Hi, I'd like you to start on an in-line 3D optical inspection machine for assembled circuit boards. Our customers are contract assemblers who still check solder joints by eye at the end of the line, and they miss lifted leads and thin solder. It has to give a colour picture and a height map of the whole board, at 20 µm a pixel or finer, and see the leads from the side as well. The largest board should take a minute, loading included.

It stands between two conveyors at 900 mm, with 20 mm of levelling either way. Boards run left to right with the front rail fixed, and it talks to its neighbours by SMEMA. Boards are 50 to 460 mm wide, up to 510 long, 0.5 to 6 thick and up to 3 kg, with parts 25 mm tall on top and 50 beneath. Only 5 mm along the two edges is free of parts. It may take up 1.3 m of the line and be 1.65 m deep, not counting the operator's console. Keep it under 1000 kg, and let a fork truck lift it from either side. There's 220 V single phase, 510 W, and air at 0.5 MPa. Opening any door must stop the motion. The operator stands at the front with a screen and keyboard and will lean on the keyboard shelf: reckon with 200 N in the middle, 20 mm behind its front edge.

We'd build 200 a year, and I want each to cost us no more than $30,000 to make. We're a sheet-metal and machine shop. Nothing longer than 1.1 m goes on our mills, and there's no money for moulds or casting patterns.

# The design

**Seeing the whole board in a minute**

The pixel size sets the field. A 12 MP camera over 66 × 53 mm gives √(66 × 53 / 12,000,000) = 0.017 mm a pixel, inside the 20 µm. The largest board then takes 8 × 9 = 72 fields. The belts run at 200 mm/s, and a board travels 840 mm in and 840 mm out, so handling takes about 10 s. That leaves 50 / 72 = 0.7 s a field for moving, settling and exposing.

Either the board moves or the camera does. The conveyor's rails must reach both neighbours, so they are 1170 mm long. Moving them under a fixed camera by the 444 mm that the fields need would take 1614 mm of line, and I have 1300. A short table between fixed end conveyors would fit, but adds two hand-overs. So the board stands still and a gantry carries the camera: X 540 mm, Y 560 mm. The lens's axis can then stand over any point of the board.

For the axes I weigh linear motors, toothed belts and ball screws. Linear motors would settle fastest, but the $30,000 argues against them. Belts are springy when a stop must settle in a tenth of a second. I take ground screws with AC servos. On X, 1.27 N·m on a 20 mm lead gives 1.27 × 2π / 0.020 × 0.9 = 359 N. Carriage and head are about 23 kg by estimate, and screw and rotor feel like 12 kg more, so X accelerates at 10 m/s². A 66 mm step takes 2√(0.066/10) = 0.16 s and peaks at 0.81 m/s. The 20 mm lead gives 830 mm/s at 2500 rpm; a 5 mm lead would need 10,000.

Y moves about 80 kg, so it gets a 750 W motor and a 25 mm screw. Its peak thrust is 3 × 2.39 × 2π / 0.020 × 0.9 = 2.0 kN, which a pair of 7203 angular contact bearings takes. A screw in the middle would stand in the head's way, and two screws cost a second drive. One screw outside the left rail does it. With the carriage at the far right the lever is 0.60 m. The guide blocks are 195 mm apart on each of two rails, so each takes 2.0 × 0.60 / 0.195 / 2 = 3.1 kN, and a size 25 block is rated above 20 kN. Past each end of the stroke a limit switch trips within 5 mm, and a buffer stands 20 mm further on. Stopping in 20 mm takes 0.83² / 0.04 = 17 m/s², or about 2.0 kN with the spinning parts, so peak thrust has nothing to spare for the switch's delay or a heavier bridge. Both must be reckoned, and Y's top speed cut to suit.

Z lifts the whole head by 40 mm on a 12 × 5 screw: 362 N against 137 N of head. That screw would run back under the weight, so this motor alone has a brake.

The head holds a telecentric lens, four fringe projectors at 30° and four side cameras at 35°, with three rings of coloured light, two in a turned dome and one above it. One projector isn't enough: a 25 mm part throws a shadow 25 × tan 30° = 14 mm long. The holes in a bought projector and in our bracket can't be reamed together, so a round dowel sets the place and a diamond pin only the angle.

**A stiff frame that we cannot mill**

A granite bed of 1.1 × 1.0 × 0.15 m weighs 450 kg, nearly half my allowance, and still needs a stand. A casting needs a pattern. So the frame is welded from 22 pieces of one square tube, 100 × 100 × 8. But it is 1.3 m long, too long for our mills, and welding leaves it untrue.

So I don't machine it. Two steel rail plates, 1000 mm long and 18 thick, are milled by themselves. Each is levelled on four jack screws over its beam, bolted down and bedded in 2 mm of resin. Only the left one has a shoulder for its rail; the right rail is aligned to it. The bridge is an 80 × 160 × 5 tube with a milled face plate. With 226 N in the middle of an 852 mm span it sags 226 × 852³ / (48 × 210,000 × 7.6 million) = 0.002 mm. Twist lowers the lens's axis, 323 mm in front, by up to 0.01 mm more. Its ends are also set in resin, then dowelled, so it takes its squareness from the rails and not from the weld.

**Keeping every board's top in focus**

If boards lay clamped on a fixed bed, their top faces would vary by 5.5 mm. Instead, air cylinders lift belt and board against a fixed lip, and every top face ends at 910 mm. A 0.5 mm board rises 9.5 mm, and the cylinders have 15. Each rail has two 16 mm cylinders that pull: (16² − 8²) × π/4 × 0.5 × 2 = 151 N, against 29 N for the heaviest board.

The lip sits on an aluminium guide, and that on a 12 mm rail, so the rail's top edge sets the plane. At 1170 mm it is too long for the mills, so it is routed like sheet. The belt is only 3.5 mm wide and lies wholly under the board. The rear rail rides on two 20 mm shafts. Two Tr16 × 4 screws, tied by a toothed belt, move it; a single screw could rack so long a rail. Belt beds and guides are sawn from extrusions; only the beds' middles and the guides' ends are routed.

**Covers, wiring and the operator**

At 200 a year, laser and brake make the panels and doors. The rounded long edges are extrusions, because their die is cheap. The silver front frame is bent from flat bar. Skids under the sills take the forks, and their pads hang 5 mm below the covers.

The computer sits under the conveyor and the electrical plate behind it, below the gantry, which saves depth. The gantry's cables run through two chains and a free loop for Z. The monitor runs on 24 V, so no mains passes through the console's arm. A two-channel relay watches the stop button and all four doors. It orders a quick stop, and 0.1 s later cuts torque, contactors and air.

The earth straps of the lower door and both rear doors are 200 mm long. With the door open their lugs sit 145 apart and nearly square to each other; a strap of 60 would tear there and leave the door without earth. Each runs for a short way along the hinge's axis, some 25 mm clear of the hinge, so that opening the door twists it but doesn't pull it.

The console hangs on a two-pivot arm. The operator's 200 N acts 510 mm from the first pivot, and the console's own weight adds about 35 N·m: 137 N·m in all. There the bore, the stop slot and the recess for the pin's head leave two legs 9 wide and 22 high, so 137,000 / (18 × 22² / 6) = 94 MPa, against 240 for 6061-T6.

**Putting it together**

Weld and paint the frame, then fit shelf, computer and wired plate. The conveyor is built on its deck, slid in from the side, shimmed level and dowelled. Rail plates, bridge, screws and head follow, then the sides, the front as one unit with its doors, the rear doors, floor, roof and feet, and last the console. The roof lifts off and the rear doors open on the electrics.

**Against the brief**

- Colour picture: 17 µm a pixel, met, but the lips hide 3.7 mm along two edges. There are no parts there; the buyer has to say whether it may stay unseen. Height map: the same pixel, its accuracy to be tested. Side view: four cameras at 35° from the vertical; whether they show a lifted lead is to be tested.
- One minute: to be tested. About 0.5 s a field is left for settling and exposure.
- Boards: met. The rear rail travels 410 mm, for 50 to 460 wide; the stop is set for 510 long; the sums above cover thickness and mass. Left to right, front rail fixed: met.
- 900 ± 20 mm: met, the feet turn 20 each way. SMEMA, 220 V, air at 0.5 MPa: met, by two sockets, 220 V units and 151 N of clamping.
- Parts on top: met, 28 mm with the head at its lowest. Beneath: met, 57 mm at the ports.
- 5 mm edges: not shown. Rollers reach in 4.4 mm. The stop finger is 1 mm thick and stands 0.3 off the belt, so it ends at 3.7 + 0.3 + 1.0 = 5.0 mm; a feeler against the belt's bed sets it. That leaves no tolerance, so finger or gap must shrink. At 1.5 thick and 0.8 off it would reach 6, and strike parts that hang more than 12 mm down in that last millimetre. Whether so thin a finger stops a 3 kg board and keeps off the running belt has to be tested.
- Line length: met, 1174 mm. Depth: met, 1460 mm from handle to rear sockets.
- Mass: specified at 970 kg, from my tally of pieces. To be weighed; the tally is under 1000.
- Fork lift from either side: met, 125 mm under the pads, on 990 mm of skid.
- 510 W: to be tested. Computer, head, monitor, fans and relays take about 400 W, which leaves some 110 W on average for the axes, valves and the supply's losses.
- Doors stop the motion: to be tested. Y should stand within 0.05 s.
- 200 N on the shelf: 94 MPa in the arm bears a single push. Fatigue at the slot's corners and the pivot's M12 screw are still to be worked out.
- $30,000: not costed; parts and hours must be priced before release. Screws instead of linear motors, the unmachined frame and the absence of moulds serve it.

Still open: the side frames fit over the Y beams with no room, so weld error there means fitting by hand; they need a gap and shims. The eight ports and two cable holes in the light dome start on a slope, so they must be milled, not drilled. The console must swing aside before the upper door opens, and then stands in front of the next machine; if the buyer can't allow that, the arm must change.

design.py (build123d, millimetres) builds the pieces and their assembly, and ends with product, the parts list, where each made piece names the folder of its shop programs. Its other words: bodies: what moves as one, the first standing still; joins: how the copies of a body hold; joints: a tree, each at 0 in the pose drawn; stops: copies that meet at the end of a range; loops: pins that close a linkage; couples: gears, screws, belts and cables; cables: drawn only; order: each copy with the way it comes from, and how far; show: about six seconds of the product at work; bends: pressed aside as the other moves; carries: the load of its use; yearly: how many are made in a year; spec: the ratings, loads, sizes and flows of such a product; drives: what moves each axis; tools: tool points with their payload. Part 1 of 6:

FILE: design.py
"""In-line 3D optical inspection machine for circuit boards: welded frame, X-Y-Z gantry with a camera head, belt conveyor, cabinet and console."""

import math
from collections import defaultdict
from functools import cache
from types import SimpleNamespace as Sizes

from build123d import *


# ---- Cabinet. Its front face is y = 0.
WIDTH, DEPTH, HEIGHT, BOTTOM = 1174, 1396, 1642, 130
SIDE = WIDTH / 2
PANEL_DEEP, PANEL_T, DOOR_T, GAP, SEAM_GAP = 15, 1.5, 2, 2, 3
WALL = SIDE - PANEL_DEEP
CORNER = 64
LOW_SEAM, TOP_SEAM = BOTTOM + CORNER, HEIGHT - CORNER
SURROUND_B, SURROUND_D, SURROUND_CHAMFER, PORTAL_T = 25, 55, 10, 5
FRONT = SURROUND_D + PORTAL_T
OPENING = WALL - SURROUND_B
DOOR_HALF, DOOR_CORNER = OPENING - GAP, CORNER - SURROUND_B - GAP
FASCIA_Z, FASCIA_HALF, FASCIA_SET = (990, 1090), 430, 12
FASCIA_MID = sum(FASCIA_Z) / 2
BAND_Z, PORT_Y, PORT_HIGH, BEVEL_LONG, BEVEL_ANGLE = (826, 970), (135, 935), 110, 103, 15
BAND_MID = sum(BAND_Z) / 2
SIDE_MID, SIDE_LONG = (FRONT + DEPTH) / 2, DEPTH - FRONT
COVER_IN, COVER_WEB, COVER_SKIN, CAP_T = 535, 6, 3, 2
SKIN_DROP = 1
HANDLE_HALF, HANDLE_Y, HANDLE_Z, HANDLE_POSTS, HANDLE_ROUND, HANDLE_BEVEL = 566, (-52, -34), (1094, 1136), (-450, 0, 450), 4, 3
HANDLE_MID = sum(HANDLE_Z) / 2
PANE_T = 5
ISOLATOR_X, TOWER_AT = -497, (-420, 1250)
ISOLATOR_BODY, ISOLATOR_FLANGE, ISOLATOR_SQUARE, ISOLATOR_BARB = (44, 42), (64, 3), 54, 0.4  # the switch goes in from the front, and its knob's plate hides the screws
FOOT_X, FOOT_Y, FOOT_PAD, FOOT_M, FOOT_TOP = 485, (245, 1345), 105, 30, 179  # the feet level the machine by 20 each way, and are drawn at the nominal height
SIDE_FRAME_T, SIDE_FLANGE, SIDE_LIP, BACK = 3, 117, 35, DEPTH - SURROUND_D
COVER_SCREW_Y = [SIDE_MID + k * 578 for k in (-1, 0, 1)]
LOWER_PANEL_SCREWS = [(y, z) for y in (200, 780, 1208) for z in (340, 771)]  # each stands clear of the frame's tubes, so that a driver reaches it from inside
UPPER_PANEL_SCREWS = [(y, z) for y, low in ((200, 1120), (780, 1240), (1310, 1120)) for z in (low, 1520)]
LOWER_PANEL_Z, UPPER_PANEL_Z = (LOW_SEAM + SEAM_GAP, BAND_Z[0]), (BAND_Z[1], TOP_SEAM - SEAM_GAP)
BAND_SCREW_Y = (100, 1010, 1306)
COVER_SCREW_X, SKIN_SCREW_Y, SKIN_SCREW_IN = 550, [SIDE_MID + k * 380 for k in (-1, 0, 1)], 42
ROOF_RAIL, ROOF_RAIL_T, ROOF_SCREW_X, ROOF_SCREW_Y = (1200, 30, 32), 4, 516, [SIDE_MID + k * 560 for k in (-1, 0, 1)]
REAR_DOOR_Z, REAR_HINGE_PITCH, FAN_AT, FAN_PITCH = (304, TOP_SEAM - 4), 900, (300, 480), 105
REAR_DOOR_MID = sum(REAR_DOOR_Z) / 2
HINGE_IN, HINGE_Y, HINGE_OPEN, HINGE_WEB, LOWER_HINGE_Z = 45, 7.5, 95, 54, (420, 850)
HINGE_FOOT, HINGE_STUDS, STUD_HEAD, HINGE_T, HINGE_HIGH, LEAF_HIGH = [(50, z) for z in (-37, 37)], (85, 145), (18, DOOR_T), 6, 90, 60
STIFFENER = (950, 76, 20)  # a channel behind each hinge of the lower door
CATCH_AT, REAR_CATCH_X, BUFFER_AT, PULL, PULL_X = (445, 570), 60, (490, 1150), (90, 36), -100
PULL_DEEP, PULL_LIP, LOCK_X, LOCK_D, LOCK_CAM, CAM_DEEP = 24, 12, 32, 22, (45, 19, 4), 26
KEEPER_HALF, KEEPER_T, KEEPER_FOOT, KEEPER_SCREW_X = 45, 4, 962, 25
INTERLOCK_AT, LOWER_INTERLOCK_AT, REAR_INTERLOCK_X, INTERLOCK_LONG, INTERLOCK_HOLES = (-490, 1250), (448, 500), 110, 41, (-11, 11)
DOOR_FRAME_HALF, DOOR_FRAME_Z, DOOR_FLANGE = 535, (1096, 1590), 28
DOOR_PIVOT, DOOR_OPEN, LUG_X = (15, 1562), 75, (519, 544)
STRUT_X, STRUT_FOOT, STRUT_HEAD, STRUT_EAR, WASHER_T = 521, (40, 1190), (44, 1440), 9, 1.6  # shut, the struts lie over centre and press the door on its buffers
INLET_Z, EARTH_FOOT, EARTH_HIGH = 235, (24, 1), 10
INLETS = {"Mains inlet": (-330, 28), "Air inlet": (-240, 16), "Network socket": (140, 24), "Upstream socket": (220, 28), "Downstream socket": (300, 28)}

# ---- Welded frame, all of it
TUBE, TUBE_WALL, LEG_X = 100, 8, 500
SILL_Z, MID_Z, BEAM_Z = 250, 630, 1010
POST_Y = (FRONT + SIDE_FRAME_T + TUBE / 2, BACK - SIDE_FRAME_T - TUBE / 2)
SILL_END, BEARER_Y, LOW_STRUT_Y, HIGH_STRUT_Y = 1375, (265, 850), 700, 970
POST_SCREW_Z, POST_BOLT_Z, PORTAL_SCREW_Z, PORTAL_LUG = (350, 630, 910), (400, 935), (1115, 1500), (60, 20, 75)
SHELF_SCREW_X, DECK_SCREW_X, BEARER_BACK_X = 250, 372, 400
BOSS_D, BOSS_LONG = 50, 64
SKID, SKID_WALL, SKID_Y, FORK_PAD, SKID_SCREW_Y = 65, 6, (300, 1290), (50, 8), (350, 650, 950, 1240)  # forks go under both skids from either side
DECK_HALF, DECK_Y, DECK_T, DECK_SHIM, DECK_PIN_X = 390, (215, 890), 20, 2, 200
DECK_TOP = MID_Z + TUBE / 2 + DECK_SHIM + DECK_T
SHELF_HALF, SHELF_Y, SHELF_T = 300, (80, 880), 4
SHELF_TOP = SILL_Z + TUBE / 2 + SHELF_T
COMPUTER, COMPUTER_Y, COMPUTER_FEET = (430, 450, 177), 450, (228, 180)
PLATE_HALF, PLATE_Z, PLATE_T = 420, (225, 655), 4
PLATE_Y = BEARER_Y[1] + TUBE / 2 + PLATE_T
UPPER_ROW, LOWER_ROW, HAT_RAIL_X = 500, 345, (-380, 12)
# units on the electrical plate: x, z, width, height, depth
UNITS = {"Mains filter": [(-350, UPPER_ROW, 50, 110, 45)], "Power supply": [(-270, UPPER_ROW, 60, 130, 120)],
         "Stepper driver": [(x, UPPER_ROW, 34, 110, 76) for x in (-170, -110, -50)], "Y servo drive": [(60, UPPER_ROW, 70, 160, 165)],
         "Servo drive": [(x, UPPER_ROW, 50, 160, 140) for x in (160, 250)], "Interface module": [(90, LOWER_ROW, 140, 90, 45)],
         "Valve block": [(240, LOWER_ROW, 80, 70, 55)], "Air regulator": [(340, LOWER_ROW + 15, 45, 120, 60)], "Dump valve": [(340, UPPER_ROW + 15, 45, 80, 60)]}
# units on the top-hat rail: x, width, height, depth
HAT_UNITS = {"Breaker": [(-345, 36, 82, 70)], "Terminal block": [(-280, 62, 60, 45)], "Contactor": [(x, 45, 77, 86) for x in (-205, -150)], "Safety relay": [(-100, 45, 99, 112)],
             "Fuse block": [(-48, 52, 70, 60)], "Brake relay": [(-12, 16, 70, 60)]}

# ---- Gantry. Its y is counted from the lens axis, which stands over the middle of the widest board
TRANSPORT, BOARD, BOARD_T, NARROWEST, FRONT_GUIDE = 900, (510, 460), 1.6, 50, 330
LENS_Y = FRONT_GUIDE + BOARD[1] / 2
Y_STROKE, X_STROKE, Z_RANGE = 560, 540, (-12, 28)
# Beyond each end of a stroke the limit switch trips within LIMIT_PAST, and the buffer stands one braking distance further on: at full speed and peak thrust Y needs 20, X 12 and Z under 1.
LIMIT_PAST, Y_OVER, X_OVER, Z_OVER, SWITCH_HOLES = 5, 25, 17, 6, (-8, 8)
RAIL_PITCH, RAIL_END = 60, 20
# profile rail guides of sizes 25, 20 and 15
Y_GUIDE = Sizes(w=23, h=22, high=40, wide=48, long=84, across=35, along=35, m=6, deep=8, under=5.5, sink=(11, 9), length=940, shoulder=4)
X_GUIDE = Sizes(w=20, h=17.5, high=30, wide=44, long=77.5, across=32, along=36, m=5, deep=6, under=4.6, sink=(9.5, 8.5), length=790, shoulder=3)
Z_GUIDE = Sizes(w=15, h=15, high=28, wide=34, long=61.4, across=26, along=26, m=4, deep=5, under=4.3, sink=(7.5, 5.3), length=230, shoulder=3)
PAD_IN, PAD_OUT, PAD_Y, PAD_T, RESIN_T, RESIN_W = 440, {-1: 565, 1: 550}, (335, 1335), 18, 2, TUBE - 4 * TUBE_WALL
PAD_SCREWS = [(k * 24, y) for y in (370, 550, 730, 930, 1110, 1310) for k in (-1, 1)]  # from the beam's middle
PAD_JACKS, PAD_GRIP = [(k * 24, y) for y in (570, 1130) for k in (-1, 1)], 10
PAD_TOP = BEAM_Z + TUBE / 2 + RESIN_T + PAD_T
BLOCK_BODY = 0.35  # half of a guide block's steel body, as a share of its length
Y_RAIL_X, Y_RAIL_MID, Y_BLOCKS, Y_SCREW_X = 452, 865, (215, 410), 522
Y_LIMITS = 481.5, [LENS_Y + y + s * (Y_STROKE / 2 + BLOCK_BODY * Y_GUIDE.long + LIMIT_PAST) for s, y in zip((-1, 1), Y_BLOCKS)]
BRACKET_T, BRACKET_TOE, BRACKET_TOP = 50, 18, 1300
BRACKET_IN, BRACKET_OUT, BRACKET_Z = Y_RAIL_X - BRACKET_T / 2, Y_RAIL_X + BRACKET_T / 2, PAD_TOP + Y_GUIDE.high
Z_PLATE_Y, Z_PLATE_T, Z_PLATE_HALF, Z_PLATE_TOP = 160, 15, 80, 1390
CARRIAGE_Y = Z_PLATE_Y + Z_PLATE_T + Z_GUIDE.high
CARRIAGE_T, CARRIAGE_HALF, CARRIAGE_Z, CHANNEL = 35, 98, (1110, 1400), (30, 20)
CARRIAGE_BACK = CARRIAGE_Y + CARRIAGE_T
FACE_Y, FACE_T, FACE_HALF, FACE_HIGH, END_SHIM = CARRIAGE_BACK + X_GUIDE.high, 15, 400, 130, 1
BEAM, BEAM_WALL, BRIDGE_Z, END_PLATE, END_T, TOP_T, TOP_WIDE = (80, 160), 5, 1210, (100, 176), 12, 12, 70
BEAM_Y, BEAM_HALF, BEAM_TOP = FACE_Y + FACE_T + BEAM[0] / 2, BRACKET_IN - END_SHIM - END_T, BRIDGE_Z + BEAM[1] / 2
END_SCREWS, END_DOWELS = [(BEAM_Y + y, z) for y in (-18, 18) for z in (1200, 1262)], [(BEAM_Y, z) for z in (1165, 1231)]
X_RAIL_Z, X_BLOCK_X = (BRIDGE_Z - 45, BRIDGE_Z + 45), 57
X_LIMITS = round(X_STROKE / 2 + X_BLOCK_X + BLOCK_BODY * X_GUIDE.long + LIMIT_PAST), BRIDGE_Z - 17.5
Z_RAIL_X, Z_RAIL_MID, Z_BLOCK_Z = 60, 1225, (1165, 1265)
Z_LIMITS = 82.5, [round(z + end + s * (BLOCK_BODY * Z_GUIDE.long + LIMIT_PAST), 1) for s, z, end in zip((-1, 1), Z_BLOCK_Z, Z_RANGE)]
# servo motors and the NEMA 23 stepper: flange, its thickness, length, pilot, hole square, screw, shaft
MOTOR_80 = Sizes(side=80, flange=8, long=125, pilot=(70, 3), square=63.6, m=6, shaft=(19, 35))
MOTOR_60 = Sizes(side=60, flange=7, long=110, pilot=(50, 3), square=49.5, m=5, shaft=(14, 30))
MOTOR_40 = Sizes(side=40, flange=5, long=115, pilot=(30, 2.5), square=32.5, m=4, shaft=(8, 25))
NEMA_23 = Sizes(side=57, flange=5, long=56, pilot=(38.1, 1.6), square=47.14, m=4, shaft=(8, 19))
# A screw drive lies along its own x, the motor toward +x; x = 0 is the housing's bearing face and z = 0 the screw's axis.
Y_DRIVE = Sizes(d=25, lead=20, motor=MOTOR_80, high=45, wide=84, top=43, long=100, bearing=(17, 40, 24), tip=14, lock=(28, 12), coupling=(44, 42, 92), room=50,
                feet=[(x, y) for x in (40, 72) for y in (-33.5, 33.5)], foot_m=6, grip=38, dowels=[(56, -33.5), (56, 33.5)], dowel=5, window=(46, 88, 24),
                cap=(64, 8), cap_square=48, cap_m=5, nut=(40, 45, 62, 48, 12), nut_holes=[(y, z) for y in (-12.75, 12.75) for z in (-22.1, 22.1)], nut_m=6,
                run=(-Y_STROKE / 2 - Y_OVER, Y_STROKE / 2 + Y_OVER), end_bearing=(17, 35, 10), end_m=6, buffer=(40, 30), reach=Y_SCREW_X - BRACKET_OUT, body=(30, -34, 47), wing_z=(20, 38))
X_DRIVE = Sizes(d=20, lead=20, motor=MOTOR_60, high=35, wide=64, top=32, long=82, bearing=(15, 32, 18), tip=12, lock=(24, 10), coupling=(34, 34, 74), room=38,
                feet=[(x, y) for x in (23, 51) for y in (-25, 25)], foot_m=5, grip=35, dowels=[(37, -25), (37, 25)], dowel=5, window=(36, 72, 20),
                cap=(54, 8), cap_square=40, cap_m=4, nut=(36, 45, 58, 44, 12), nut_holes=[(y, z) for y in (-11.75, 11.75) for z in (-20.4, 20.4)], nut_m=6,
                run=(-X_STROKE / 2 - X_OVER, X_STROKE / 2 + X_OVER), end_bearing=(15, 32, 9), end_m=5, buffer=(36, 20), reach=CARRIAGE_BACK - BEAM_Y, body=(27, -30, 30), wing_z=(-19, 19))
Z_DRIVE = Sizes(d=12, lead=5, motor=MOTOR_40, high=24, wide=48, top=22, long=64, bearing=(8, 22, 14), tip=6, lock=(14, 7), coupling=(20, 25, 53), room=24,
                feet=[(x, y) for x in (20, 44) for y in (-18, 18)], foot_m=4, grip=22, dowels=[(32, -18), (32, 18)], dowel=4, window=(25, 54, 14),
                cap=(44, 6), cap_square=32, cap_m=3, nut=(24, 30, 30, 40, 10), nut_holes=[(y, z) for y in (-13.9, 13.9) for z in (-8, 8)], nut_m=4,
                run=(Z_RANGE[0] - Z_OVER, Z_RANGE[1] + Z_OVER), end_bearing=None, buffer=(20, 9))
DIAMOND_SHANK, DIAMOND_PRESS, DIAMOND_LAND, DIAMOND_FLANK, DIAMOND_HEAD_D = 9, 0.02, 0.8, 30, {3: 2.97, 4: 3.98, 5: 4.98}  # the second pin of a pair, by the size of its reamed hole
CAP_GAP, CAP_RELIEF = 0.3, 2  # the cap bears on the outer ring, not on the housing, and clears the inner ring
NUT_LONG, WING, WING_T, WING_GRIP, WING_SCREW, END_BLOCK, END_GRIP = 40, 54, 12, 6, 45, (44, 64, 26), 35
Z_NUT_LONG, Z_NUT_HALF, Z_NUT_SCREWS, Z_HOUSING_Z = 30, 26, [(x, y) for x in (-8, 8) for y in (-19, 19)], 1335
for drive in (Y_DRIVE, X_DRIVE, Z_DRIVE):  # where the nut housing's middle stands, and the face that carries the far buffer
    drive.half = (NUT_LONG if drive.end_bearing else Z_NUT_LONG) / 2
    drive.at = -(drive.cap[1] + drive.buffer[1] + drive.run[1] + drive.nut[4] + drive.half)
    drive.end = drive.at + drive.half - drive.nut[1] + drive.run[0] - drive.buffer[1]
END_WASHER = (5.3, 20, 3)
CHAIN, CHAIN_R, CHAIN_RUN, CHAIN_HOLES = (50, 28), 55, 160, [(12, y) for y in (-15, 15)]
CHAIN_HIGH = 2 * CHAIN_R + CHAIN[1]
X_CHAIN_X, X_CHAIN_Y, TRAY_X, TRAY_SCREW_X, DRIVER_T = 65, BEAM_Y + 77, (-300, 120), (-260, -90, 80), 4
X_TRAY_TOP = CARRIAGE_Z[1] - DRIVER_T - CHAIN_HIGH
Y_DRIVER_Z, Y_DRIVER_SCREWS = PAD_TOP + CHAIN_HIGH + DRIVER_T, [(BEAM_Y + y, 1245) for y in (-36, 36)]

# ---- Camera head. Heights are counted from the plane of focus, the top of the clamped board
GUIDE_Z = (TRANSPORT - 0.8, TRANSPORT + 10)  # the guide reaches down beside the belt, so that neither it nor a thin board can slip under
FOCUS = GUIDE_Z[1]
CARRIER_H, CARRIER_T, CARRIER_R, NOTCH = 207, 18, 125, (84, 51)
CARRIER_TOP = CARRIER_H + CARRIER_T
CARRIER_SCREW_X, CARRIER_DOWEL_X, CAMERA_LEAD_R = (-60, 0, 60), (-33, 33), 140
GUSSET_X, GUSSET_T, GUSSET, GUSSET_FOOT_Y, GUSSET_BACK_H = 33, 8, (50, 130), (126, 146), (265, 320)
LENS_D, LENS_H, LENS_LONG, LENS_FLANGE, CAMERA = 100, 180, 250, (112, 6), (60, 55)
HUB, HUB_SCREW_X, HUB_PORTS = (100, 36, 28), 58, (36, 12, -36, -12)
CLAMP_D, CLAMP_T, CLAMP_SCREW_R, CLAMP_SCREW_A = 132, 20, 58, (0, 90, 135)
PROJECTOR_A, PROJECTOR_D, PROJECTOR_W, PROJECTOR_HOLES, PROJECTOR_FEET, PROJECTOR_PLATE_T = 30, (175, 215, 345), 50, (290, 330), (90.5, 114.5), 12
PROJECTOR_PINS, PROJECTOR_FOOT_PINS = (299, 321), (98, 107)
SIDE_CAMERA_A, SIDE_CAMERA_D, SIDE_CAMERA_W, SIDE_CAMERA_HOLES, SIDE_CAMERA_FEET, SIDE_CAMERA_PLATE_T = 35, (150, 186, 228), 29, (196, 218), (86, 110), 8
DOME_OUT = [(122, 40), (122, 66), (102, 92), (86, 92), (64, 110), (60, 110)]
DOME_IN = [(119, 40), (119, 54), (99, 54), (99, 77), (79, 77), (79, 92), (60, 106)]
DOME_PORT, DOME_POST_R, DOME_POST_A, RING_SCREW_A = (66, 32), 94, 22.5, 67.5
DOME_TOP = DOME_OUT[2][1]
TOP_RING_DROP = 30  # it hangs below the lens's rim, and every one of its lamps sees the whole field through the dome's opening
RINGS = {"Low": (100, 118, 54), "Middle": (80, 98, 77), "Top": (53, 71, CARRIER_H - TOP_RING_DROP)}  # inner and outer radius, height of the seat
RING_LEADS = {"Low": (75, 112.5), "Middle": (75, 22.5), "Top": (82, 202.5)}  # radius and angle at which each ring's lead rises
PCB_T, TRIGGER, TRIGGER_HOLES, TRIGGER_Z, TRIGGER_LIFT = 1.6, (140, 84), (65, 37), 1343, 8
PLUG_HIGH = 7
TRIGGER_PLUGS = {"supply": (44, 31), "camera": (-14, 31), "projector 1": (60, 8), "projector 2": (-60, 8), "projector 3": (-60, -16), "projector 4": (60, -16),
                 "Top ring": (-34, -32), "Low ring": (0, -32), "Middle ring": (34, -32)}

# ---- Conveyor. A rail's y is counted inward from its guiding face
RAIL_HALF, RAIL_END_Z, RAIL_T = 585, 857, 12
RAIL_Z, RAIL_FACE, RAIL_PLAY, EDGE = 840, -3.5, 0.5, 3.7
RAIL_BACK = RAIL_FACE - RAIL_T
REAR_GUIDE = FRONT_GUIDE + BOARD[1] + RAIL_PLAY
GUIDE_WIDE, GUIDE_SCREW_X, LIP_HALF, LIP_T, LIP_SCREW_X = 20, (-530, -380, 380, 530), 252, 2, (-225, -75, 75, 225)
BELT_W, BELT_T, ROLLER_D, ROLLER_X, ROLLER_HOLE, TAKE_UP, PULLEY_D, PULLEY_AT = 3.5, 1, 22, 571, 5.8, 10, 30, (-430, 820)
BELT_Y = (EDGE - BELT_W, EDGE)  # the whole belt lies under the board
GROOVE_Y, ROLLER_Y, ROLLER_SEAT_Y = (BELT_Y[0] - 0.1, BELT_Y[1] + 0.1), (-2.7, 4.4), -2
LEAD_IN, ROLLER_RELIEF = (25, 1.5), 1.2
ROLLER_Z = TRANSPORT - BELT_T - ROLLER_D / 2
SNUB_Z, SNUB_OFF = ROLLER_Z - ROLLER_D - BELT_T, (PULLEY_D + ROLLER_D) / 2 + BELT_T
RETURN_AT = (-PULLEY_AT[0], PULLEY_AT[1] - (PULLEY_D - ROLLER_D) / 2)  # the belt runs back level, under the clamp strip and the stop finger
ROLLERS = [(-ROLLER_X, ROLLER_Z), (ROLLER_X, ROLLER_Z), RETURN_AT, (PULLEY_AT[0] + SNUB_OFF, SNUB_Z)]
HUB_D, HUB_END, SET_SCREW_AT = 20, -12, -7.6
BED_HALF, BED_T, BED_HIGH, BED_SCREW_X = 555, EDGE - RAIL_FACE, 12, (-500, -400, -300, 300, 400, 500)
BED_Z = TRANSPORT - BELT_T - BED_HIGH / 2
STRIP_T, STRIP_HALF, STRIP_FOOT, STRIP_END, CLAMP_X, CLAMP_LIFT, STOP_WIDE, STOP_FOOT = 3, 250, 190, -43, 150, FOCUS - TRANSPORT, 12, 20
STRIP_Y, STRIP_PLAY, STOP_T, STOP_Y = 0.6, 0.2, 1, 4  # the outer faces of the strip, under the belt, and of the stop finger, beside it
STOP_X = BOARD[0] / 2 + STOP_WIDE / 2
CLAMP_AIR = Sizes(bore=16, stroke=15, wide=64, thick=30, long=48, z=817.5)  # the strip meets the board with stroke to spare
STOP_AIR = Sizes(bore=12, stroke=20, wide=60, thick=30, long=50, z=818)
AIR_SCREWS, AIR_PLATE_X = [(x, z) for x in (-13, 13) for z in (858, 880)], 12
END_EYE_X, END_EYE_Z, DECK_EYE_X, DECK_EYE_Y, EYE_PITCH, EYE_T = 520, 812, (150, 235), 345, 20, 3
WIDTH_X, WIDTH_SCREW_Z, SHAFT_Z, SHAFT_D, WIDTH_LEAD = 324, 790, 735, 20, 4
UPRIGHT_W, UPRIGHT_T, UPRIGHT_TOP, UPRIGHT_FOOT_X, UPRIGHT_SCREWS = 60, 20, 885, 21, [(-15, 852), (15, 875)]
REST_PIN = 8  # the rail stands on one in each post, which sets its height
UPRIGHT_Y, SLIDER_Y, REAR_BLOCK_Y = FRONT_GUIDE + RAIL_BACK - UPRIGHT_T, REAR_GUIDE - RAIL_BACK, 850
BUSHING, BUSHING_SQUARE, LEAD_NUT, LEAD_NUT_SQUARE = (32, 80, 54, 8), 30.4, (26, 30, 44, 6), 24.8
COLLAR, WIDTH_COUPLING, TIMING_SET = (33, 12), (25, 30), -12.5
TIMING_Y, TIMING_D, WIDTH_MOTOR_Y, WIDTH_FEET, HOME_AT = 282, 30.7, 222, [(x, 250) for x in (-22, 22)], (WIDTH_X + UPRIGHT_W / 2 + 5, 823)
GUARD, GUARD_Z, GUARD_T, GUARD_SCREW_IN = (2 * WIDTH_X + 44, 30), (748, 812), 1.5, 24  # length and depth
TIMING_T, TIMING_W, IDLER, IDLER_AT, IDLER_SLOT, IDLER_T = 2, 9, (26, 11), (-250, 782.4), (765, 786), 4  # the idler is raised in its slot to tension the belt

# ---- Console
ARM_X, LINK_W, LINK_Z, SWING_Y, SWIVEL_Y = 500, 50, (1012, 1062), -142, -368
FRICTION_T, ARM_HIGH, BASE_T = 3, 35, 12
ARM_Z = LINK_Z[1] + FRICTION_T
BASE_Z = ARM_Z + ARM_HIGH + FRICTION_T
BASE_TOP, LINK_MID = BASE_Z + BASE_T, sum(LINK_Z) / 2
LINK_SQUARE, ARM_BORE, SWIVEL, SWING = 34, 20, (-60, 40), (-30, 90)  # at both upper stops the tray stays clear of the side panel
PIVOT, PIVOT_HEAD, PIVOT_BORE, PIVOT_SINK, PIVOT_GRIP, ARM_BUSH = (28, 34), (38, 4), 12.2, 20, 25, (32, 30)
STOP_KEY = Sizes(r=20, half=25, wide=5, high=18, sunk=7, slot=(5.5, 8.5))  # an arc of steel that runs in a slot of the arm
BOX_HALF, BOX_Y, BOX_TOP, BOX_LEAN, BOX_END_T, BOX_SCREW_Y = 100, (-410, -480), 1171, 15, 6, (-425, -455)
STOP_BUTTON_X, START_BUTTON_X, BUTTON_UP = -74, 58, 28
TRAY_HALF, TRAY_Y, TRAY_TOP, TRAY_DEEP, TRAY_SLOPE, TRAY_SCREWS = 263, (-450, -672), 1093, 17, 55, [(x, -467) for x in (-60, -20, 20, 60)]
KEYBOARD, KEYBOARD_AT = (400, 122, 14), (-50, -545)
KEY_PITCH, KEY_BLOCKS = 19, [(-43, -12, 16, 5), (-43, 49, 16, 1), (157, -12, 4, 5)]  # letters, function keys and number pad
POST_TOP, POST_WIDE, POST_DEEP, POST_LOBE, POST_LOBE_D, TILT_SCREW_Z = 1405, 76, 50, (43, SWIVEL_Y - 20), 26, (1350, 1392)
MONITOR, MONITOR_TILT, MONITOR_UP, TILT_AT, VESA = (526, 312, 45), 3, 28, (-412, 1371), 100
TILT_RANGE, TILT_PLATE, POST_WALL = (-10, 5), (18, 3), 6

# ---- Standard parts: pitch, clearance hole, counterbore, and a nut's width and height
PITCH = {2.5: 0.45, 3: 0.5, 4: 0.7, 5: 0.8, 6: 1, 8: 1.25, 12: 1.75, 30: 3.5}
CLEAR = {2.5: 2.9, 3: 3.4, 4: 4.5, 5: 5.5, 6: 6.6, 8: 9}
SINK = {2.5: 5, 3: 6.5, 4: 8, 5: 9.5, 6: 11, 8: 15}
HEAD_D, KEY = {2.5: 4.5, 3: 5.5, 4: 7, 5: 8.5, 6: 10, 8: 13, 12: 18}, {2.5: 2, 3: 2.5, 4: 3, 5: 4, 6: 5, 8: 6, 12: 10}
# clamping hubs by outside diameter: screw, its length, its place from the axis, and its head's seat from the slit
PINCH = {44: (4, 16, 15, 5), 34: (3, 12, 11.5, 4), 33: (3, 8, 13.3, 2.5), 25: (2.5, 8, 8.5, 3), 20: (2.5, 8, 6.8, 2.5)}
NUT, NYLON_HIGH = {5: (8, 4.7), 6: (10, 5.2)}, {5: 6.2, 6: 7}
WIDTH_BEARING, ROLLER_BEARING = (10, 26, 8), (5, 16, 5)  # bore, outside and width of 6000 and 625
TIGHT, END_PLAY = 0.01, 0.3  # a pressed ring sits in N7 or on k5; a screw's far outer ring floats in H7

X, Y, Z, HERE = Vector(1, 0, 0), Vector(0, 1, 0), Vector(0, 0, 1), Location()
ADD, CUT, BOTH = Mode.ADD, Mode.SUBTRACT, (-1, 1)
STANDING = (Align.CENTER, Align.CENTER, Align.MIN)


# ================================================================ features
def sin(a):
    return math.sin(math.radians(a))


def cos(a):
    return math.cos(math.radians(a))


def square(side, u=0, v=0):
    return [(u + i * side / 2, v + k * side / 2) for i in BOTH for k in BOTH]


def circle_of(r, first, z, count=4):
    return [(r * cos(first + 360 * k / count), r * sin(first + 360 * k / count), z) for k in range(count)]


def frame(origin, z_dir, x_dir=None):
    return Location(Plane(origin, x_dir=x_dir, z_dir=z_dir))


def oblong(u0, u1, v0, v1, r=0):
    return [(u0, v0, r), (u1, v0, r), (u1, v1, r), (u0, v1, r)]


def outline(plane, points):
    """A sketch through corners (u, v) or (u, v, radius)."""
    with BuildSketch(plane) as sketch:
        Polygon(*[p[:2] for p in points], align=None)
        for u, v, r in (p for p in points if len(p) > 2 and p[2]):
            fillet(sketch.vertices().sort_by_distance((u, v, 0))[0], r)
    return sketch.sketch


def prism(axis, start, end, points, mode=ADD):
    """An outline extruded along an axis: X takes (y, z), Y takes (x, z), Z takes (x, y)."""
    plane = {"X": Plane.YZ.offset(start), "Y": Plane.XZ.offset(-start), "Z": Plane.XY.offset(start)}[axis]
    extrude(outline(plane, points), amount=abs(end - start), dir={"X": X, "Y": Y, "Z": Z}[axis] * math.copysign(1, end - start), mode=mode)


def block(x0, x1, y0, y1, z0, z1, mode=ADD):
    with Locations(((x0 + x1) / 2, (y0 + y1) / 2, (z0 + z1) / 2)):
        Box(abs(x1 - x0), abs(y1 - y0), abs(z1 - z0), mode=mode)


def turned(points, mode=ADD):
    """A profile (r, z) revolved about Z."""
    revolve(outline(Plane.XZ, points), Axis.Z, mode=mode)


def rod(spots, way, d, long, mode=ADD):
    with Locations(*[frame(p, way) for p in spots]):
        Cylinder(d / 2, long, align=STANDING, mode=mode)


def hexagon(flats, z0, z1, mode=ADD):
    prism("Z", z0, z1, [p[:2] for p in circle_of(flats / 2 / cos(30), 0, 0, 6)], mode)


def drill(spots, way, d, deep):
    rod(spots, way, d, deep, CUT)


def sink(spots, way, d, mouth):
    """A countersink or lead-in of 90 degrees on a hole of diameter d."""
    with Locations(*[frame(p, way) for p in spots]):
        Cone(mouth / 2, d / 2, (mouth - d) / 2, align=STANDING, mode=CUT)


def seat(spot, way, d, deep):
    """A bored seat with its lead-in."""
    drill([spot], way, d, deep)
    sink([spot], way, d, d + 1)


def tap(spots, way, m, deep):
    """Blind tapped holes: the thread, and three pitches of core hole under it."""
    drill(spots, way, m, deep)
    drill(spots, way, round(m - PITCH[m] + 0.01, 1), deep + 3 * PITCH[m])


def counterbore(spots, way, m, thick, grip):
    drill(spots, way, CLEAR[m], thick)
    drill(spots, way, SINK[m], thick - grip)


def countersink(spots, way, m, thick):
    drill(spots, way, CLEAR[m], thick)
    sink(spots, way, CLEAR[m], round(2.24 * m + 0.1, 1))


def fold(a, b, out, up, t, leg, angle=90):
    """A bend of inside radius t and a straight leg, on the edge a to b of a sheet's outer face."""
    a, b = Vector(a), Vector(b)

    def on(r, turn, along=0):
        return r * sin(turn) + along * cos(turn), 2 * t - r * cos(turn) + along * sin(turn)

    with BuildSketch(Plane(a, x_dir=out, z_dir=out.cross(up))) as section:
        with BuildLine():
            ThreePointArc(on(2 * t, 0), on(2 * t, angle / 2), on(2 * t, angle))
            Polyline(on(2 * t, angle), on(2 * t, angle, leg), on(t, angle, leg), on(t, angle))
            ThreePointArc(on(t, angle), on(t, angle / 2), on(t, 0))
            Line(on(t, 0), on(2 * t, 0))
        make_face()
    extrude(section.sketch, amount=(b - a).length, dir=(b - a).normalized())


def tube(axis, start, end, w, h, wall, u=0, v=0):
    prism(axis, start, end, oblong(u - w / 2, u + w / 2, v - h / 2, v + h / 2, 2 * wall))
    prism(axis, start, end, oblong(u - w / 2 + wall, u + w / 2 - wall, v - h / 2 + wall, v + h / 2 - wall, wall), CUT)


def sleeve(bore, d, long):
    with BuildPart() as part:
        turned(oblong(bore / 2, d / 2, 0, long))
    return part.part


def arc_slot(centre, way, r, middle, half, wide, deep, mode=CUT):
    """A slot along an arc about `way`; `middle` points from the centre to the slot's middle."""
    with BuildSketch(Plane(centre, x_dir=middle, z_dir=way)) as slot:
        with BuildLine(mode=Mode.PRIVATE) as path:
            CenterArc((0, 0), r, -half, 2 * half)
        SlotArc(path.edge(), wide)
    extrude(slot.sketch, amount=deep, dir=way, mode=mode)


# ================================================================ standard parts
@cache
def make_screw(standard, m, long):
    with BuildPart() as part:
        r, tip = m / 2, min(0.12 * m, 0.6)
        head, top = {"ISO4762": ([(HEAD_D[m] / 2, 0), (HEAD_D[m] / 2, 0.9 * m), (HEAD_D[m] / 2 - 0.1 * m, m)], m),
                     "ISO7380": ([(0.95 * m, 0), (0.95 * m, 0.08 * m), (0.75 * m, 0.35 * m), (0.4 * m, 0.55 * m)], 0.55 * m),
                     "ISO10642": ([(1.12 * m, 0)], 0), "ISO4026": ([], 0), "Low head": ([(4.2, 0), (4.2, 1)], 1)}[standard]
        turned([(0, -long), (r - tip, -long), (r, tip - long), (r, -0.62 * m if standard == "ISO10642" else 0), *head, (0, top)])
        hexagon(KEY[m] if standard == "ISO4762" else m / 2 + 0.5 * (m > 3) * (standard != "ISO4026"), top - 0.45 * m, top, CUT)
    return part.part


@cache
def make_nut(m, locking=False):
    with BuildPart() as part:
        hexagon(NUT[m][0], 0, NUT[m][1])
        if locking:
            rod([(0, 0, 0)], Z, 0.9 * NUT[m][0], NYLON_HIGH[m])
        drill([(0, 0, 0)], Z, m, NYLON_HIGH[m])
    return part.part


@cache
def make_dowel(d, long):
    with BuildPart() as part:
        turned([(0, 0), (0.4 * d, 0), (d / 2, 0.1 * d), (d / 2, long - 0.1 * d), (0.4 * d, long), (0, long)])
    return part.part


@cache
def make_diamond_pin(d, long):
    """A round shank that is tight in its reamed hole, so that it cannot turn, and a head that four flats relieve to two lands, at +y and -y."""
    with BuildPart() as part:
        shank, r, slope = (d + DIAMOND_PRESS) / 2, DIAMOND_HEAD_D[d] / 2, sin(DIAMOND_FLANK) / cos(DIAMOND_FLANK)
        turned([(0, 0), (0.4 * d, 0), (shank, 0.1 * d), (shank, DIAMOND_SHANK), (r, DIAMOND_SHANK), (r, long - 0.1 * d), (0.4 * d, long), (0, long)])
        tip = math.sqrt(r ** 2 - (DIAMOND_LAND / 2) ** 2) + DIAMOND_LAND / 2 / slope
        for s in BOTH:
            prism("Z", DIAMOND_SHANK, long, [(0, tip), (s * tip * slope, 0), (0, -tip), (s * d, -tip), (s * d, tip)], CUT)
    return part.part


@cache
def make_ring(bore, d, long):
    """A washer, spacer, bush, buffer or bearing ring."""
    return sleeve(bore, d, long)


def race(bearing):
    return round(bearing[0] + 0.32 * (bearing[1] - bearing[0]), 1)


@cache
def make_inner_ring(bearing):
    return sleeve(bearing[0], race(bearing), bearing[2])


@cache
def make_outer_ring(bearing):
    with BuildPart() as part:
        r, out, wide = race(bearing) / 2 + 0.04, bearing[1] / 2, bearing[2]
        turned([(r, 0.3), (out - 2, 0.3), (out - 2, 0), (out, 0), (out, wide), (out - 2, wide), (out - 2, wide - 0.3), (r, wide - 0.3)])
    return part.part


@cache
def make_shoulder_screw(d, long, m, thread, head, high):
    """ISO 7379; z = 0 is the shoulder."""
    with BuildPart() as part:
        turned([(0, -thread), (m / 2, -thread), (m / 2, 0), (d / 2 - 0.02, 0), (d / 2 - 0.02, long), (head / 2, long), (head / 2, long + high), (0, long + high)])
        hexagon(d / 2, long + high / 2, long + high, CUT)
    return part.part


@cache
def make_standoff(m, long, flats):
    """A hexagon spacer with a stud 6 long below z = 0 and a tapped hole above."""
    with BuildPart() as part:
        hexagon(flats, 0, long)
        rod([(0, 0, 0)], -Z, m, 6)
        drill([(0, 0, long)], -Z, m, min(long - 1, 14))
    return part.part


@cache
def make_weld_stud():
    with BuildPart() as part:
        d, t = STUD_HEAD
        turned([(0, 0), (d / 2, 0), (d / 2, t), (2.5, t), (2.5, t + 12), (0, t + 12)])
    return part.part


@cache
def make_earth_stud(screwed=0):
    """A stud with toothed washer, ring lug and nut; it is welded on by its flange, or screwed in so deep."""
    with BuildPart() as part:
        d, t = EARTH_FOOT
        turned([(0, -screwed), *[(2, -screwed), (2, 0)] * bool(screwed), (d / 2, 0), (d / 2, t), (5, t), (5, t + 2), (2.5, t + 2), (2.5, EARTH_HIGH), (0, EARTH_HIGH)])
        hexagon(NUT[5][0], t + 2, t + 2 + NUT[5][1])
    return part.part


@cache
def make_cable_gland():
    """M12; its thread points to +z."""
    with BuildPart() as part:
        rod([(0, 0, 0)], Z, 12, 8)
        hexagon(19, -4, 0)
        turned([(0, -4), (7.5, -4), (7.5, -15), (5, -18), (0, -18)])
        drill([(0, 0, 8)], -Z, 5.2, 26)
    return part.part


@cache
def make_grommet(hole, t):
    """Sits in a sheet that lies between z = 0 and t."""
    with BuildPart() as part:
        r = hole / 2
        turned([(r - 2, -2), (r + 2, -2), (r + 2, 0), (r, 0), (r, t), (r + 2, t), (r + 2, t + 2), (r - 2, t + 2)])
    return part.part


@cache
def make_weld_boss(long):
    with BuildPart() as part:
        d, t = STUD_HEAD
        turned([(0, 0), (d / 2, 0), (d / 2, t), (5, t), (5, long), (2.5, long), (2.5, long - 12), (0, long - 12)])
    return part.part


# ================================================================ frame
@cache
def make_sill():
    with BuildPart() as part:
        tube("Y", POST_Y[0] - TUBE / 2, SILL_END, TUBE, TUBE, TUBE_WALL)
    return part.part


@cache
def make_corner_post():
    with BuildPart() as part:
        tube("Z", SILL_Z + TUBE / 2, BEAM_Z - TUBE / 2, TUBE, TUBE, TUBE_WALL)
        drill([(0, -TUBE / 2, z) for z in POST_SCREW_Z], Y, 5, TUBE_WALL)
        drill([(0, -TUBE / 2, z) for z in POST_BOLT_Z], Y, CLEAR[6], TUBE)  # for the portal
        drill([(s * (LEG_X - p[0]), -TUBE / 2, p[2]) for p in map(tuple, hinge_screws(REAR_HINGE_AT[1][:1])) for s in BOTH], Y, 5, TUBE_WALL)  # for a rear door's lower hinge, on either side
    return part.part


@cache
def make_strut():
    with BuildPart() as part:
        half = (MID_Z - SILL_Z - TUBE) / 2
        tube("Z", -half, half, TUBE, TUBE, TUBE_WALL)
        drill([(0, TUBE / 2, 0)], -Y, CLEAR[6], TUBE_WALL)  # vent
    return part.part


@cache
def make_side_tube():
    with BuildPart() as part:
        tube("Y", POST_Y[0] + TUBE / 2, POST_Y[1] - TUBE / 2, TUBE, TUBE, TUBE_WALL)
        drill([(0, sum(BEARER_Y) / 2, -TUBE / 2)], Z, CLEAR[6], TUBE_WALL)  # vent
    return part.part


@cache
def make_cross_tube():
    with BuildPart() as part:
        tube("X", TUBE / 2 - LEG_X, LEG_X - TUBE / 2, TUBE, TUBE, TUBE_WALL)
        drill([(s * REAR_CATCH_X, TUBE / 2, 0) for s in BOTH], -Y, 5, TUBE_WALL)  # vents; the top tube takes the door catches, interlocks and lock keeper in them
        drill([(s * REAR_INTERLOCK_X, TUBE / 2, z) for s in BOTH for z in INTERLOCK_HOLES], -Y, 4, TUBE_WALL)
        drill([(s * KEEPER_SCREW_X, 0, TUBE / 2) for s in BOTH], -Z, 5, TUBE_WALL)
    return part.part


@cache
def make_bearer():
    with BuildPart() as part:
        tube("X", TUBE / 2 - LEG_X, LEG_X - TUBE / 2, TUBE, TUBE, TUBE_WALL)
        drill([(s * x, 0, TUBE / 2) for s in BOTH for x in (SHELF_SCREW_X, DECK_SCREW_X)], -Z, 8, TUBE_WALL)
        drill([(s * BEARER_BACK_X, TUBE / 2, 0) for s in BOTH], -Y, 6, TUBE_WALL)
        drill([(s * DECK_PIN_X, 0, TUBE / 2) for s in BOTH], -Z, 6, TUBE_WALL)  # for the pins of the deck
    return part.part


@cache
def make_y_beam():
    with BuildPart() as part:
        tube("Y", POST_Y[0] - TUBE / 2, POST_Y[1] + TUBE / 2, TUBE, TUBE, TUBE_WALL)
        drill([(x, y, TUBE / 2) for x, y in PAD_SCREWS], -Z, 8, TUBE_WALL)
    return part.part


@cache
def make_portal_lug():
    with BuildPart() as part:
        w, t, h = PORTAL_LUG
        block(-w / 2, w / 2, 0, t, 0, h)
        drill([(0, 0, PORTAL_SCREW_Z[0] - BEAM_Z - TUBE / 2)], Y, CLEAR[6], t)
    return part.part


@cache
def make_foot_boss():
    with BuildPart() as part:
        r, hole = BOSS_D / 2, FOOT_M / 2
        turned([(hole, 0), (r - 1, 0), (r, 1), (r, BOSS_LONG), (hole, BOSS_LONG)])
    return part.part


@cache
def make_skid():
    """Welded under a sill, so that a fork lifts the frame and not the covers."""
    with BuildPart() as part:
        tube("Y", *SKID_Y, SKID, SKID, SKID_WALL)
        drill([(0, y, -SKID / 2) for y in SKID_SCREW_Y], Z, 6, SKID_WALL)
    return part.part


@cache
def make_fork_pad():
    """Clamps the floor pan to a skid, and is the lowest face between the feet."""
    with BuildPart() as part:
        wide, t = FORK_PAD
        block(-wide / 2, wide / 2, *SKID_Y, -t, 0)
        countersink([(0, y, -t) for y in SKID_SCREW_Y], Z, 6, t)
    return part.part


@cache
def make_foot():
    with BuildPart() as part:
        r = FOOT_PAD / 2
        turned([(0, 0), (r, 0, 2), (r, 19, 2), (26, 36), (0, 36)])
        hexagon(46, 36, 57)
        hexagon(46, 58, 82)
        rod([(0, 0, 36)], Z, FOOT_M, FOOT_TOP - 36)
    return part.part


# ================================================================ computer bay and electrical plate
SHELF_SCREWS = [(s * SHELF_SCREW_X, y, SHELF_TOP) for s in BOTH for y in (POST_Y[0], BEARER_Y[1])]
COMPUTER_SCREWS = [(s * COMPUTER_FEET[0], COMPUTER_Y + k * COMPUTER_FEET[1], SHELF_TOP) for s in BOTH for k in BOTH]
PLATE_SCREWS = [(s * BEARER_BACK_X, PLATE_Y, z) for s in BOTH for z in (SILL_Z, MID_Z)]
UNIT_SCREWS = [(x, PLATE_Y, z + k * (h / 2 + 7)) for units in UNITS.values() for x, z, w, h, d in units for k in BOTH]
HAT_SCREWS = [(x, PLATE_Y, LOWER_ROW) for x in (HAT_RAIL_X[0] + 8, HAT_RAIL_X[1] - 8)]


@cache
def make_computer_shelf():
    with BuildPart() as part:
        t, half, z = SHELF_T, SHELF_HALF - 2 * SHELF_T, SHELF_TOP - SHELF_T
        block(-half, half, *SHELF_Y, z, SHELF_TOP)
        for s in BOTH:
            fold((s * half, SHELF_Y[0], z), (s * half, SHELF_Y[1], z), X * s, Z, t, 24)
        drill(SHELF_SCREWS, -Z, CLEAR[8], t)
        drill(COMPUTER_SCREWS, -Z, 4, t)
    return part.part


@cache
def make_computer():
    with BuildPart() as part:
        w, d, h = COMPUTER
        block(-w / 2, w / 2, -d / 2, d / 2, 0, h)
        block(-COMPUTER_FEET[0] - 12, COMPUTER_FEET[0] + 12, -d / 2 + 20, d / 2 - 20, 0, 3)
        drill([(x, y - COMPUTER_Y, 0) for x, y, _ in COMPUTER_SCREWS], Z, CLEAR[4], 3)
        for k in range(8):  # intake slots in front, card slots behind
            block(-190, -20, -d / 2, -d / 2 + 3, 25 + 17 * k, 33 + 17 * k, CUT)
            block(20 + 22 * k, 36 + 22 * k, d / 2 - 3, d / 2, 40, 150, CUT)
        block(30, 180, -d / 2, -d / 2 + 2, 110, 152, CUT)
        drill([(-150, d / 2, 120)], -Y, 76, 3)
    return part.part


@cache
def make_electrical_plate():
    with BuildPart() as part:
        prism("Y", PLATE_Y - PLATE_T, PLATE_Y, oblong(-PLATE_HALF, PLATE_HALF, *PLATE_Z, 5))
        drill(PLATE_SCREWS, -Y, CLEAR[6], PLATE_T)
        drill(UNIT_SCREWS + HAT_SCREWS + [EARTH_AT["Electrical plate-1"].position], -Y, 4, PLATE_T)
    return part.part

@cache
def make_unit(name):
    """A unit with a mounting foot above and below, cooling slots and a row of plugs; its back is y = 0."""
    with BuildPart() as part:
        w, h, d = UNITS[name][0][2:]
        block(-w / 2, w / 2, 0, d - 10, -h / 2, h / 2)
        block(-w / 2, w / 2, 0, 3, -h / 2 - 14, h / 2 + 14)
        drill([(0, 0, k * (h / 2 + 7)) for k in BOTH], Y, CLEAR[4], 3)
        for k in (-1, 0, 1):
            block(-w * 0.35, w * 0.35, d - 10, d, h * (0.3 * k - 0.11), h * (0.3 * k + 0.11))
        for k in range(int((d - 25) / 10) * ("drive" in name or "supply" in name)):
            block(-w * 0.35, w * 0.35, 10 + 10 * k, 14 + 10 * k, h / 2 - 3, h / 2, CUT)
    return part.part


HAT = [(-13.5, 0), (13.5, 0), (13.5, 6.5), (17.5, 6.5), (17.5, 7.5), (12.5, 7.5), (12.5, 1), (-12.5, 1), (-12.5, 7.5), (-17.5, 7.5), (-17.5, 6.5), (-13.5, 6.5)]  # EN 60715, 35 x 7.5


@cache
def make_hat_rail():
    with BuildPart() as part:
        prism("X", *HAT_RAIL_X, [(y, z) for z, y in HAT])
        drill([(x, 0, 0) for x, _, _ in HAT_SCREWS], Y, CLEAR[4], 1)
    return part.part


@cache
def make_hat_unit(name):
    """A unit that clips on the top-hat rail."""
    with BuildPart() as part:
        w, h, d = HAT_UNITS[name][0][1:]
        block(-w / 2, w / 2, 3, d - 18, -h / 2, h / 2)
        block(-w / 2, w / 2, d - 18, d, -22, 22)
        barb = [(3, 17.6), (5.5, 17), (6.5, 17), (6.5, 17.5), (7.5, 17.5)]
        prism("X", -w / 2, w / 2, barb + [(y, -z) for y, z in barb[::-1]], CUT)
        for s in BOTH:
            block(-w / 2, w / 2, 3, 16, s * 19, s * 21, CUT)  # frees the clip
        drill([(s * w / 4, d - 18, k * (h / 4 + 11)) for s in BOTH for k in BOTH], -Y, 5, 4)
    return part.part


# ================================================================ guides and screw drives
def rail_holes(g):
    gaps = int((g.length - 2 * RAIL_END) / RAIL_PITCH)
    return [RAIL_PITCH * (k - gaps / 2) for k in range(gaps + 1)]


def rail_section(g, play=0.0):
    half = [(g.w / 2 + play, 0), (g.w / 2 + play, 0.35 * g.h), (g.w * 0.38 + play, 0.5 * g.h), (g.w / 2 + play, 0.7 * g.h), (g.w / 2 + play, g.h + play)]
    return half + [(-y, z) for y, z in half[::-1]]


def block_holes(g):
    return [(i * g.along / 2, k * g.across / 2, g.high) for i in BOTH for k in BOTH]


def guide_rail(g):
    with BuildPart() as part:
        prism("X", -g.length / 2, g.length / 2, rail_section(g))
        spots = [(x, 0, g.h) for x in rail_holes(g)]
        drill(spots, -Z, CLEAR[g.m], g.h)
        drill(spots, -Z, *g.sink)
    return part.part


def guide_block(g):
    with BuildPart() as part:
        block(-BLOCK_BODY * g.long, BLOCK_BODY * g.long, -g.wide / 2, g.wide / 2, g.under, g.high)
        block(-g.long / 2, g.long / 2, 1 - g.wide / 2, g.wide / 2 - 1, g.under, g.high - 3)  # end caps with wipers
        prism("X", -g.long / 2, g.long / 2, rail_section(g, 0.04), CUT)
        drill(block_holes(g), -Z, g.m, g.deep)
    return part.part


def motor_case(mo):
    """The shaft points to +z from the flange's face; the plugs stand on the +y side."""
    with BuildPart() as part:
        half, nick = mo.side / 2, mo.square / 2 - HEAD_D[mo.m] / 2 - 1
        prism("Z", -mo.flange, 0, oblong(-half, half, -half, half, 3))
        corner = [(half, nick), (nick, nick, 2), (nick, half)]
        prism("Z", -mo.long, -mo.flange, [(p[0] * cos(a) - p[1] * sin(a), p[0] * sin(a) + p[1] * cos(a), *p[2:]) for a in (0, 90, 180, 270) for p in corner])
        rod([(0, 0, 0)], Z, mo.pilot[0] - 0.04, mo.pilot[1])
        for z in (10, 34) if mo is not NEMA_23 else (10,):
            block(-9, 9, half, half + 12, z - 8 - mo.long, z + 8 - mo.long)
        drill([(x, y, 0) for x, y in square(mo.square)], -Z, CLEAR[mo.m], mo.flange)
        drill([(0, 0, mo.pilot[1])], -Z, mo.shaft[0] + 0.1, 0.8 * mo.long)
        drill([(0, 0, -12)], -Z, mo.side / 2 + 0.6, mo.long / 2)
    return part.part


def motor_rotor(mo):
    with BuildPart() as part:
        d, long = mo.shaft
        rod([(0, 0, long)], -Z, d, long + 0.7 * mo.long)
        rod([(0, 0, -12.1)], -Z, mo.side / 2, mo.long / 2 - 0.2)
        if mo is NEMA_23:
            block(-d, d, d / 2 - 0.5, d, 4, long, CUT)  # flat for the set screw
    return part.part


def drive_housing(k):
    """Holds the thrust bearings at one end and the motor at the other, with the coupling between."""
    with BuildPart() as part:
        bore, outer, wide = k.bearing
        block(CAP_GAP, k.long, -k.wide / 2, k.wide / 2, -k.high, k.top)
        seat((CAP_GAP, 0, 0), X, outer, wide - CAP_GAP)
        drill([(0, 0, 0)], X, outer - 5, wide + 4)
        drill([(k.long, 0, 0)], -X, k.room, k.long - wide - 4)
        seat((k.long, 0, 0), -X, k.motor.pilot[0], k.motor.pilot[1] + 0.5)
        prism("Z", 0, k.top, oblong(*k.window[:2], -k.window[2] / 2, k.window[2] / 2, 6.5), CUT)
        tap([(CAP_GAP, y, z) for y, z in square(k.cap_square)], X, k.cap_m, 2.4 * k.cap_m)
        tap([(k.long, y, z) for y, z in square(k.motor.square)], -X, k.motor.m, 2.4 * k.motor.m)
        counterbore([(x, y, k.top) for x, y in k.feet], -Z, k.foot_m, k.high + k.top, k.grip)
        drill([(x, y, -k.high) for x, y in k.dowels], Z, k.dowel, 8)
    return part.part


def bearing_cap(k):
    with BuildPart() as part:
        side, t = k.cap
        block(-t, 0, -side / 2, side / 2, -side / 2, side / 2)
        drill([(-t, 0, 0)], X, k.d + 2, t)  # as narrow as the buffer, whose whole face it carries
        drill([(0, 0, 0)], -X, k.bearing[1] - 5, CAP_RELIEF)
        counterbore([(-t, y, z) for y, z in square(k.cap_square)], X, k.cap_m, t, t - k.cap_m)
    return part.part


def nut_housing(k):
    """Carries the ball nut; two wings are screwed to the moving part."""
    with BuildPart() as part:
        s, half = math.copysign(1, k.reach), NUT_LONG / 2
        side = [(half, -s * k.body[0]), (half, k.reach - s * WING_T), (WING, k.reach - s * WING_T), (WING, k.reach)]
        prism("Z", *k.body[1:], side + [(-x, y) for x, y in side[::-1]])
        seat((half, 0, 0), -X, k.nut[0], NUT_LONG)
        tap([(half, y, z) for y, z in k.nut_holes], -X, k.nut_m, 15)
        counterbore([(i * WING_SCREW, k.reach - s * WING_T, z) for i in BOTH for z in k.wing_z], Y * s, 6, WING_T, WING_GRIP)
    return part.part


def end_block(k):
    with BuildPart() as part:
        t, wide, top = END_BLOCK
        block(-t, 0, -wide / 2, wide / 2, -k.high, top)
        drill([(0, 0, 0)], -X, k.d + 3, t)
        seat((-t, 0, 0), X, k.end_bearing[1], k.end_bearing[2] + 2)
        counterbore([(x - k.end, y, top) for x, y, _ in end_feet(k)], -Z, k.end_m, k.high + top, END_GRIP)
        drill([(x - k.end, y, z) for x, y, z in end_dowels(k)], Z, k.dowel, 8)
    return part.part


def ball_screw(k):
    """Along z, as the drive's x."""
    with BuildPart() as part:
        r, journal, tip = k.d / 2, k.bearing[0] / 2, k.long - k.motor.shaft[1] - 1
        neck = k.bearing[2] + k.lock[1] + 2
        if k.end_bearing:
            end, seated = k.end - END_BLOCK[0], (k.end_bearing[0] + TIGHT) / 2
            far = [(0, end - 2), (seated, end - 2), (seated, end + k.end_bearing[2]), (r - 2, end + k.end_bearing[2]), (r, end + k.end_bearing[2] + 2)]
        else:
            far = [(0, k.end + 11), (2.5, k.end + 11), (2.5, k.end), (r, k.end)]  # tapped for the washer that carries the lower buffer
        turned([*far, (r, -1), (min(r, race(k.bearing) / 2), 0), (journal, 0), (journal, neck), (k.tip / 2, neck), (k.tip / 2, tip), (0, tip)])
    return part.part


def ball_nut(k):
    """Along x; the flange stands on x = 0."""
    with BuildPart() as part:
        d, long, high, wide, t = k.nut
        rod([(0, 0, 0)], X, max(high, wide), t)
        block(0, t, -wide / 2, wide / 2, -high / 2, high / 2, Mode.INTERSECT)
        rod([(0, 0, 0)], -X, d - 0.04, long)
        drill([(t, 0, 0)], -X, k.d + 0.1, long + t)
        drill([(0, y, z) for y, z in k.nut_holes], X, CLEAR[k.nut_m], t)
    return part.part


def slit_hub(d, z0, z1):
    """Slits a hub toward +x, and drills it for the screw that draws the slit shut."""
    m, _, x, head = PINCH[d]
    block(0, d / 2, -0.5, 0.5, z0, z1, CUT)
    counterbore([(x, d / 2, (z0 + z1) / 2)], -Y, m, d / 2, head)
    drill([(x, 0, (z0 + z1) / 2)], -Y, m, d / 2)


def hub_middles(long):
    return long / 4 - 2, 3 * long / 4 + 2


@cache
def make_shaft_collar():
    with BuildPart() as part:
        d, long = COLLAR
        turned(oblong(SHAFT_D / 2, d / 2, 0, long))
        slit_hub(d, 0, long)
    return part.part


@cache
def make_coupling(d, long, first, second):
    with BuildPart() as part:
        r, mid = d / 2, long / 2
        turned([(first / 2, 0), (r, 0), (r, mid - 4), (r - 2, mid - 4), (r - 2, mid + 4), (r, mid + 4), (r, long), (second / 2, long), (second / 2, mid - 2.5), (first / 2, mid - 2.5)])
        slit_hub(d, 0, mid - 4)
        slit_hub(d, mid + 4, long)
    return part.part


@cache
def make_proximity_switch():
    """Senses at the middle of its long side, and is set by its two slots; a steel guide block passes it at 1.5, the aluminium slider at 1."""
    with BuildPart() as part:
        prism("Z", 0, 12, oblong(-12.5, 12.5, -4, 4, 1))
        with BuildSketch():
            with Locations(*[(x, 0) for x in SWITCH_HOLES]):
                SlotCenterToCenter(3, CLEAR[3])
        extrude(amount=12, mode=CUT)
    return part.part


@cache
def make_cable_chain():
    with BuildPart() as part:
        wide, high = CHAIN
        for wall, half, mode in ((0, wide / 2, ADD), (3, wide / 2 - 3, CUT)):
            with BuildSketch(Plane.XZ):
                with Locations((0, CHAIN_HIGH / 2)):
                    SlotCenterToCenter(2 * CHAIN_RUN, CHAIN_HIGH - 2 * wall)
                    SlotCenterToCenter(2 * CHAIN_RUN, CHAIN_HIGH - 2 * high + 2 * wall, mode=CUT)
                Rectangle(2 * CHAIN_RUN, CHAIN_HIGH, align=Align.MIN, mode=CUT)
            extrude(amount=half, both=True, mode=mode)
        with Locations(*[(-24 - 32 * k, 0, CHAIN_HIGH / 2) for k in range(5)]):
            Box(14, wide - 6, CHAIN_HIGH, mode=CUT)
        with Locations(*[Pos(-CHAIN_RUN, 0, CHAIN_HIGH / 2) * Rot(0, a, 0) * Pos(-CHAIN_R, 0, 0) for a in (-66, -33, 0, 33, 66)]):
            Box(high + 4, wide - 6, 14, mode=CUT)
        block(0, 24, -wide / 2, wide / 2, 0, 3)
        drill([(x, y, 0) for x, y in CHAIN_HOLES], Z, CLEAR[4], 3)
    return part.part


@cache
def make_chain_end():
    """The chain's moving end link, in the chain's coordinates."""
    with BuildPart() as part:
        half = CHAIN[0] / 2
        block(-20, 24, -half - 3, half + 3, CHAIN_HIGH - 20, CHAIN_HIGH + DRIVER_T)
        block(-20, 24, -half - 0.3, half + 0.3, CHAIN_HIGH - 20, CHAIN_HIGH + 0.2, CUT)
        drill([(x, y, CHAIN_HIGH) for x, y in CHAIN_HOLES], Z, 4, DRIVER_T)
    return part.part


# ================================================================ gantry
GANTRY = Pos(0, LENS_Y, 0)
Y_AXIS = frame((-Y_SCREW_X, LENS_Y + BEAM_Y + Y_DRIVE.at, PAD_TOP + Y_GUIDE.shoulder + Y_DRIVE.high), Z, -Y)
X_AXIS = Pos(-X_DRIVE.at, BEAM_Y, BEAM_TOP + TOP_T + X_DRIVE.high)
Z_AXIS = frame((0, CARRIAGE_Y + CHANNEL[1] - Z_DRIVE.high, Z_HOUSING_Z), -Y, Z)
Y_CHAIN, X_CHAIN = frame((Y_SCREW_X, LENS_Y + BEAM_Y, PAD_TOP), Z, Y), Pos(X_CHAIN_X, X_CHAIN_Y, X_TRAY_TOP)
Y_BLOCK_AT = {s: [frame((s * Y_RAIL_X, y, PAD_TOP), Z, Y) for y in Y_BLOCKS] for s in BOTH}
X_BLOCK_AT = [frame((s * X_BLOCK_X, FACE_Y, z), -Y, X) for s in BOTH for z in X_RAIL_Z]
Z_BLOCK_AT = [frame((s * Z_RAIL_X, CARRIAGE_Y, z), -Y, Z) for s in BOTH for z in Z_BLOCK_Z]
X_GRIP, Z_GRIP = 15, 8


def placed(place, spots):
    return [(place * Pos(*p)).position for p in spots]


def over_blocks(places, g, high):
    return [p for at in places for p in placed(at, [(x, y, z + high) for x, y, z in block_holes(g)])]


def housing_feet(k, lift=0):
    return [(x, y, lift - k.high) for x, y in k.feet]


def housing_dowels(k, lift=0):
    return [(x, y, lift - k.high) for x, y in k.dowels]
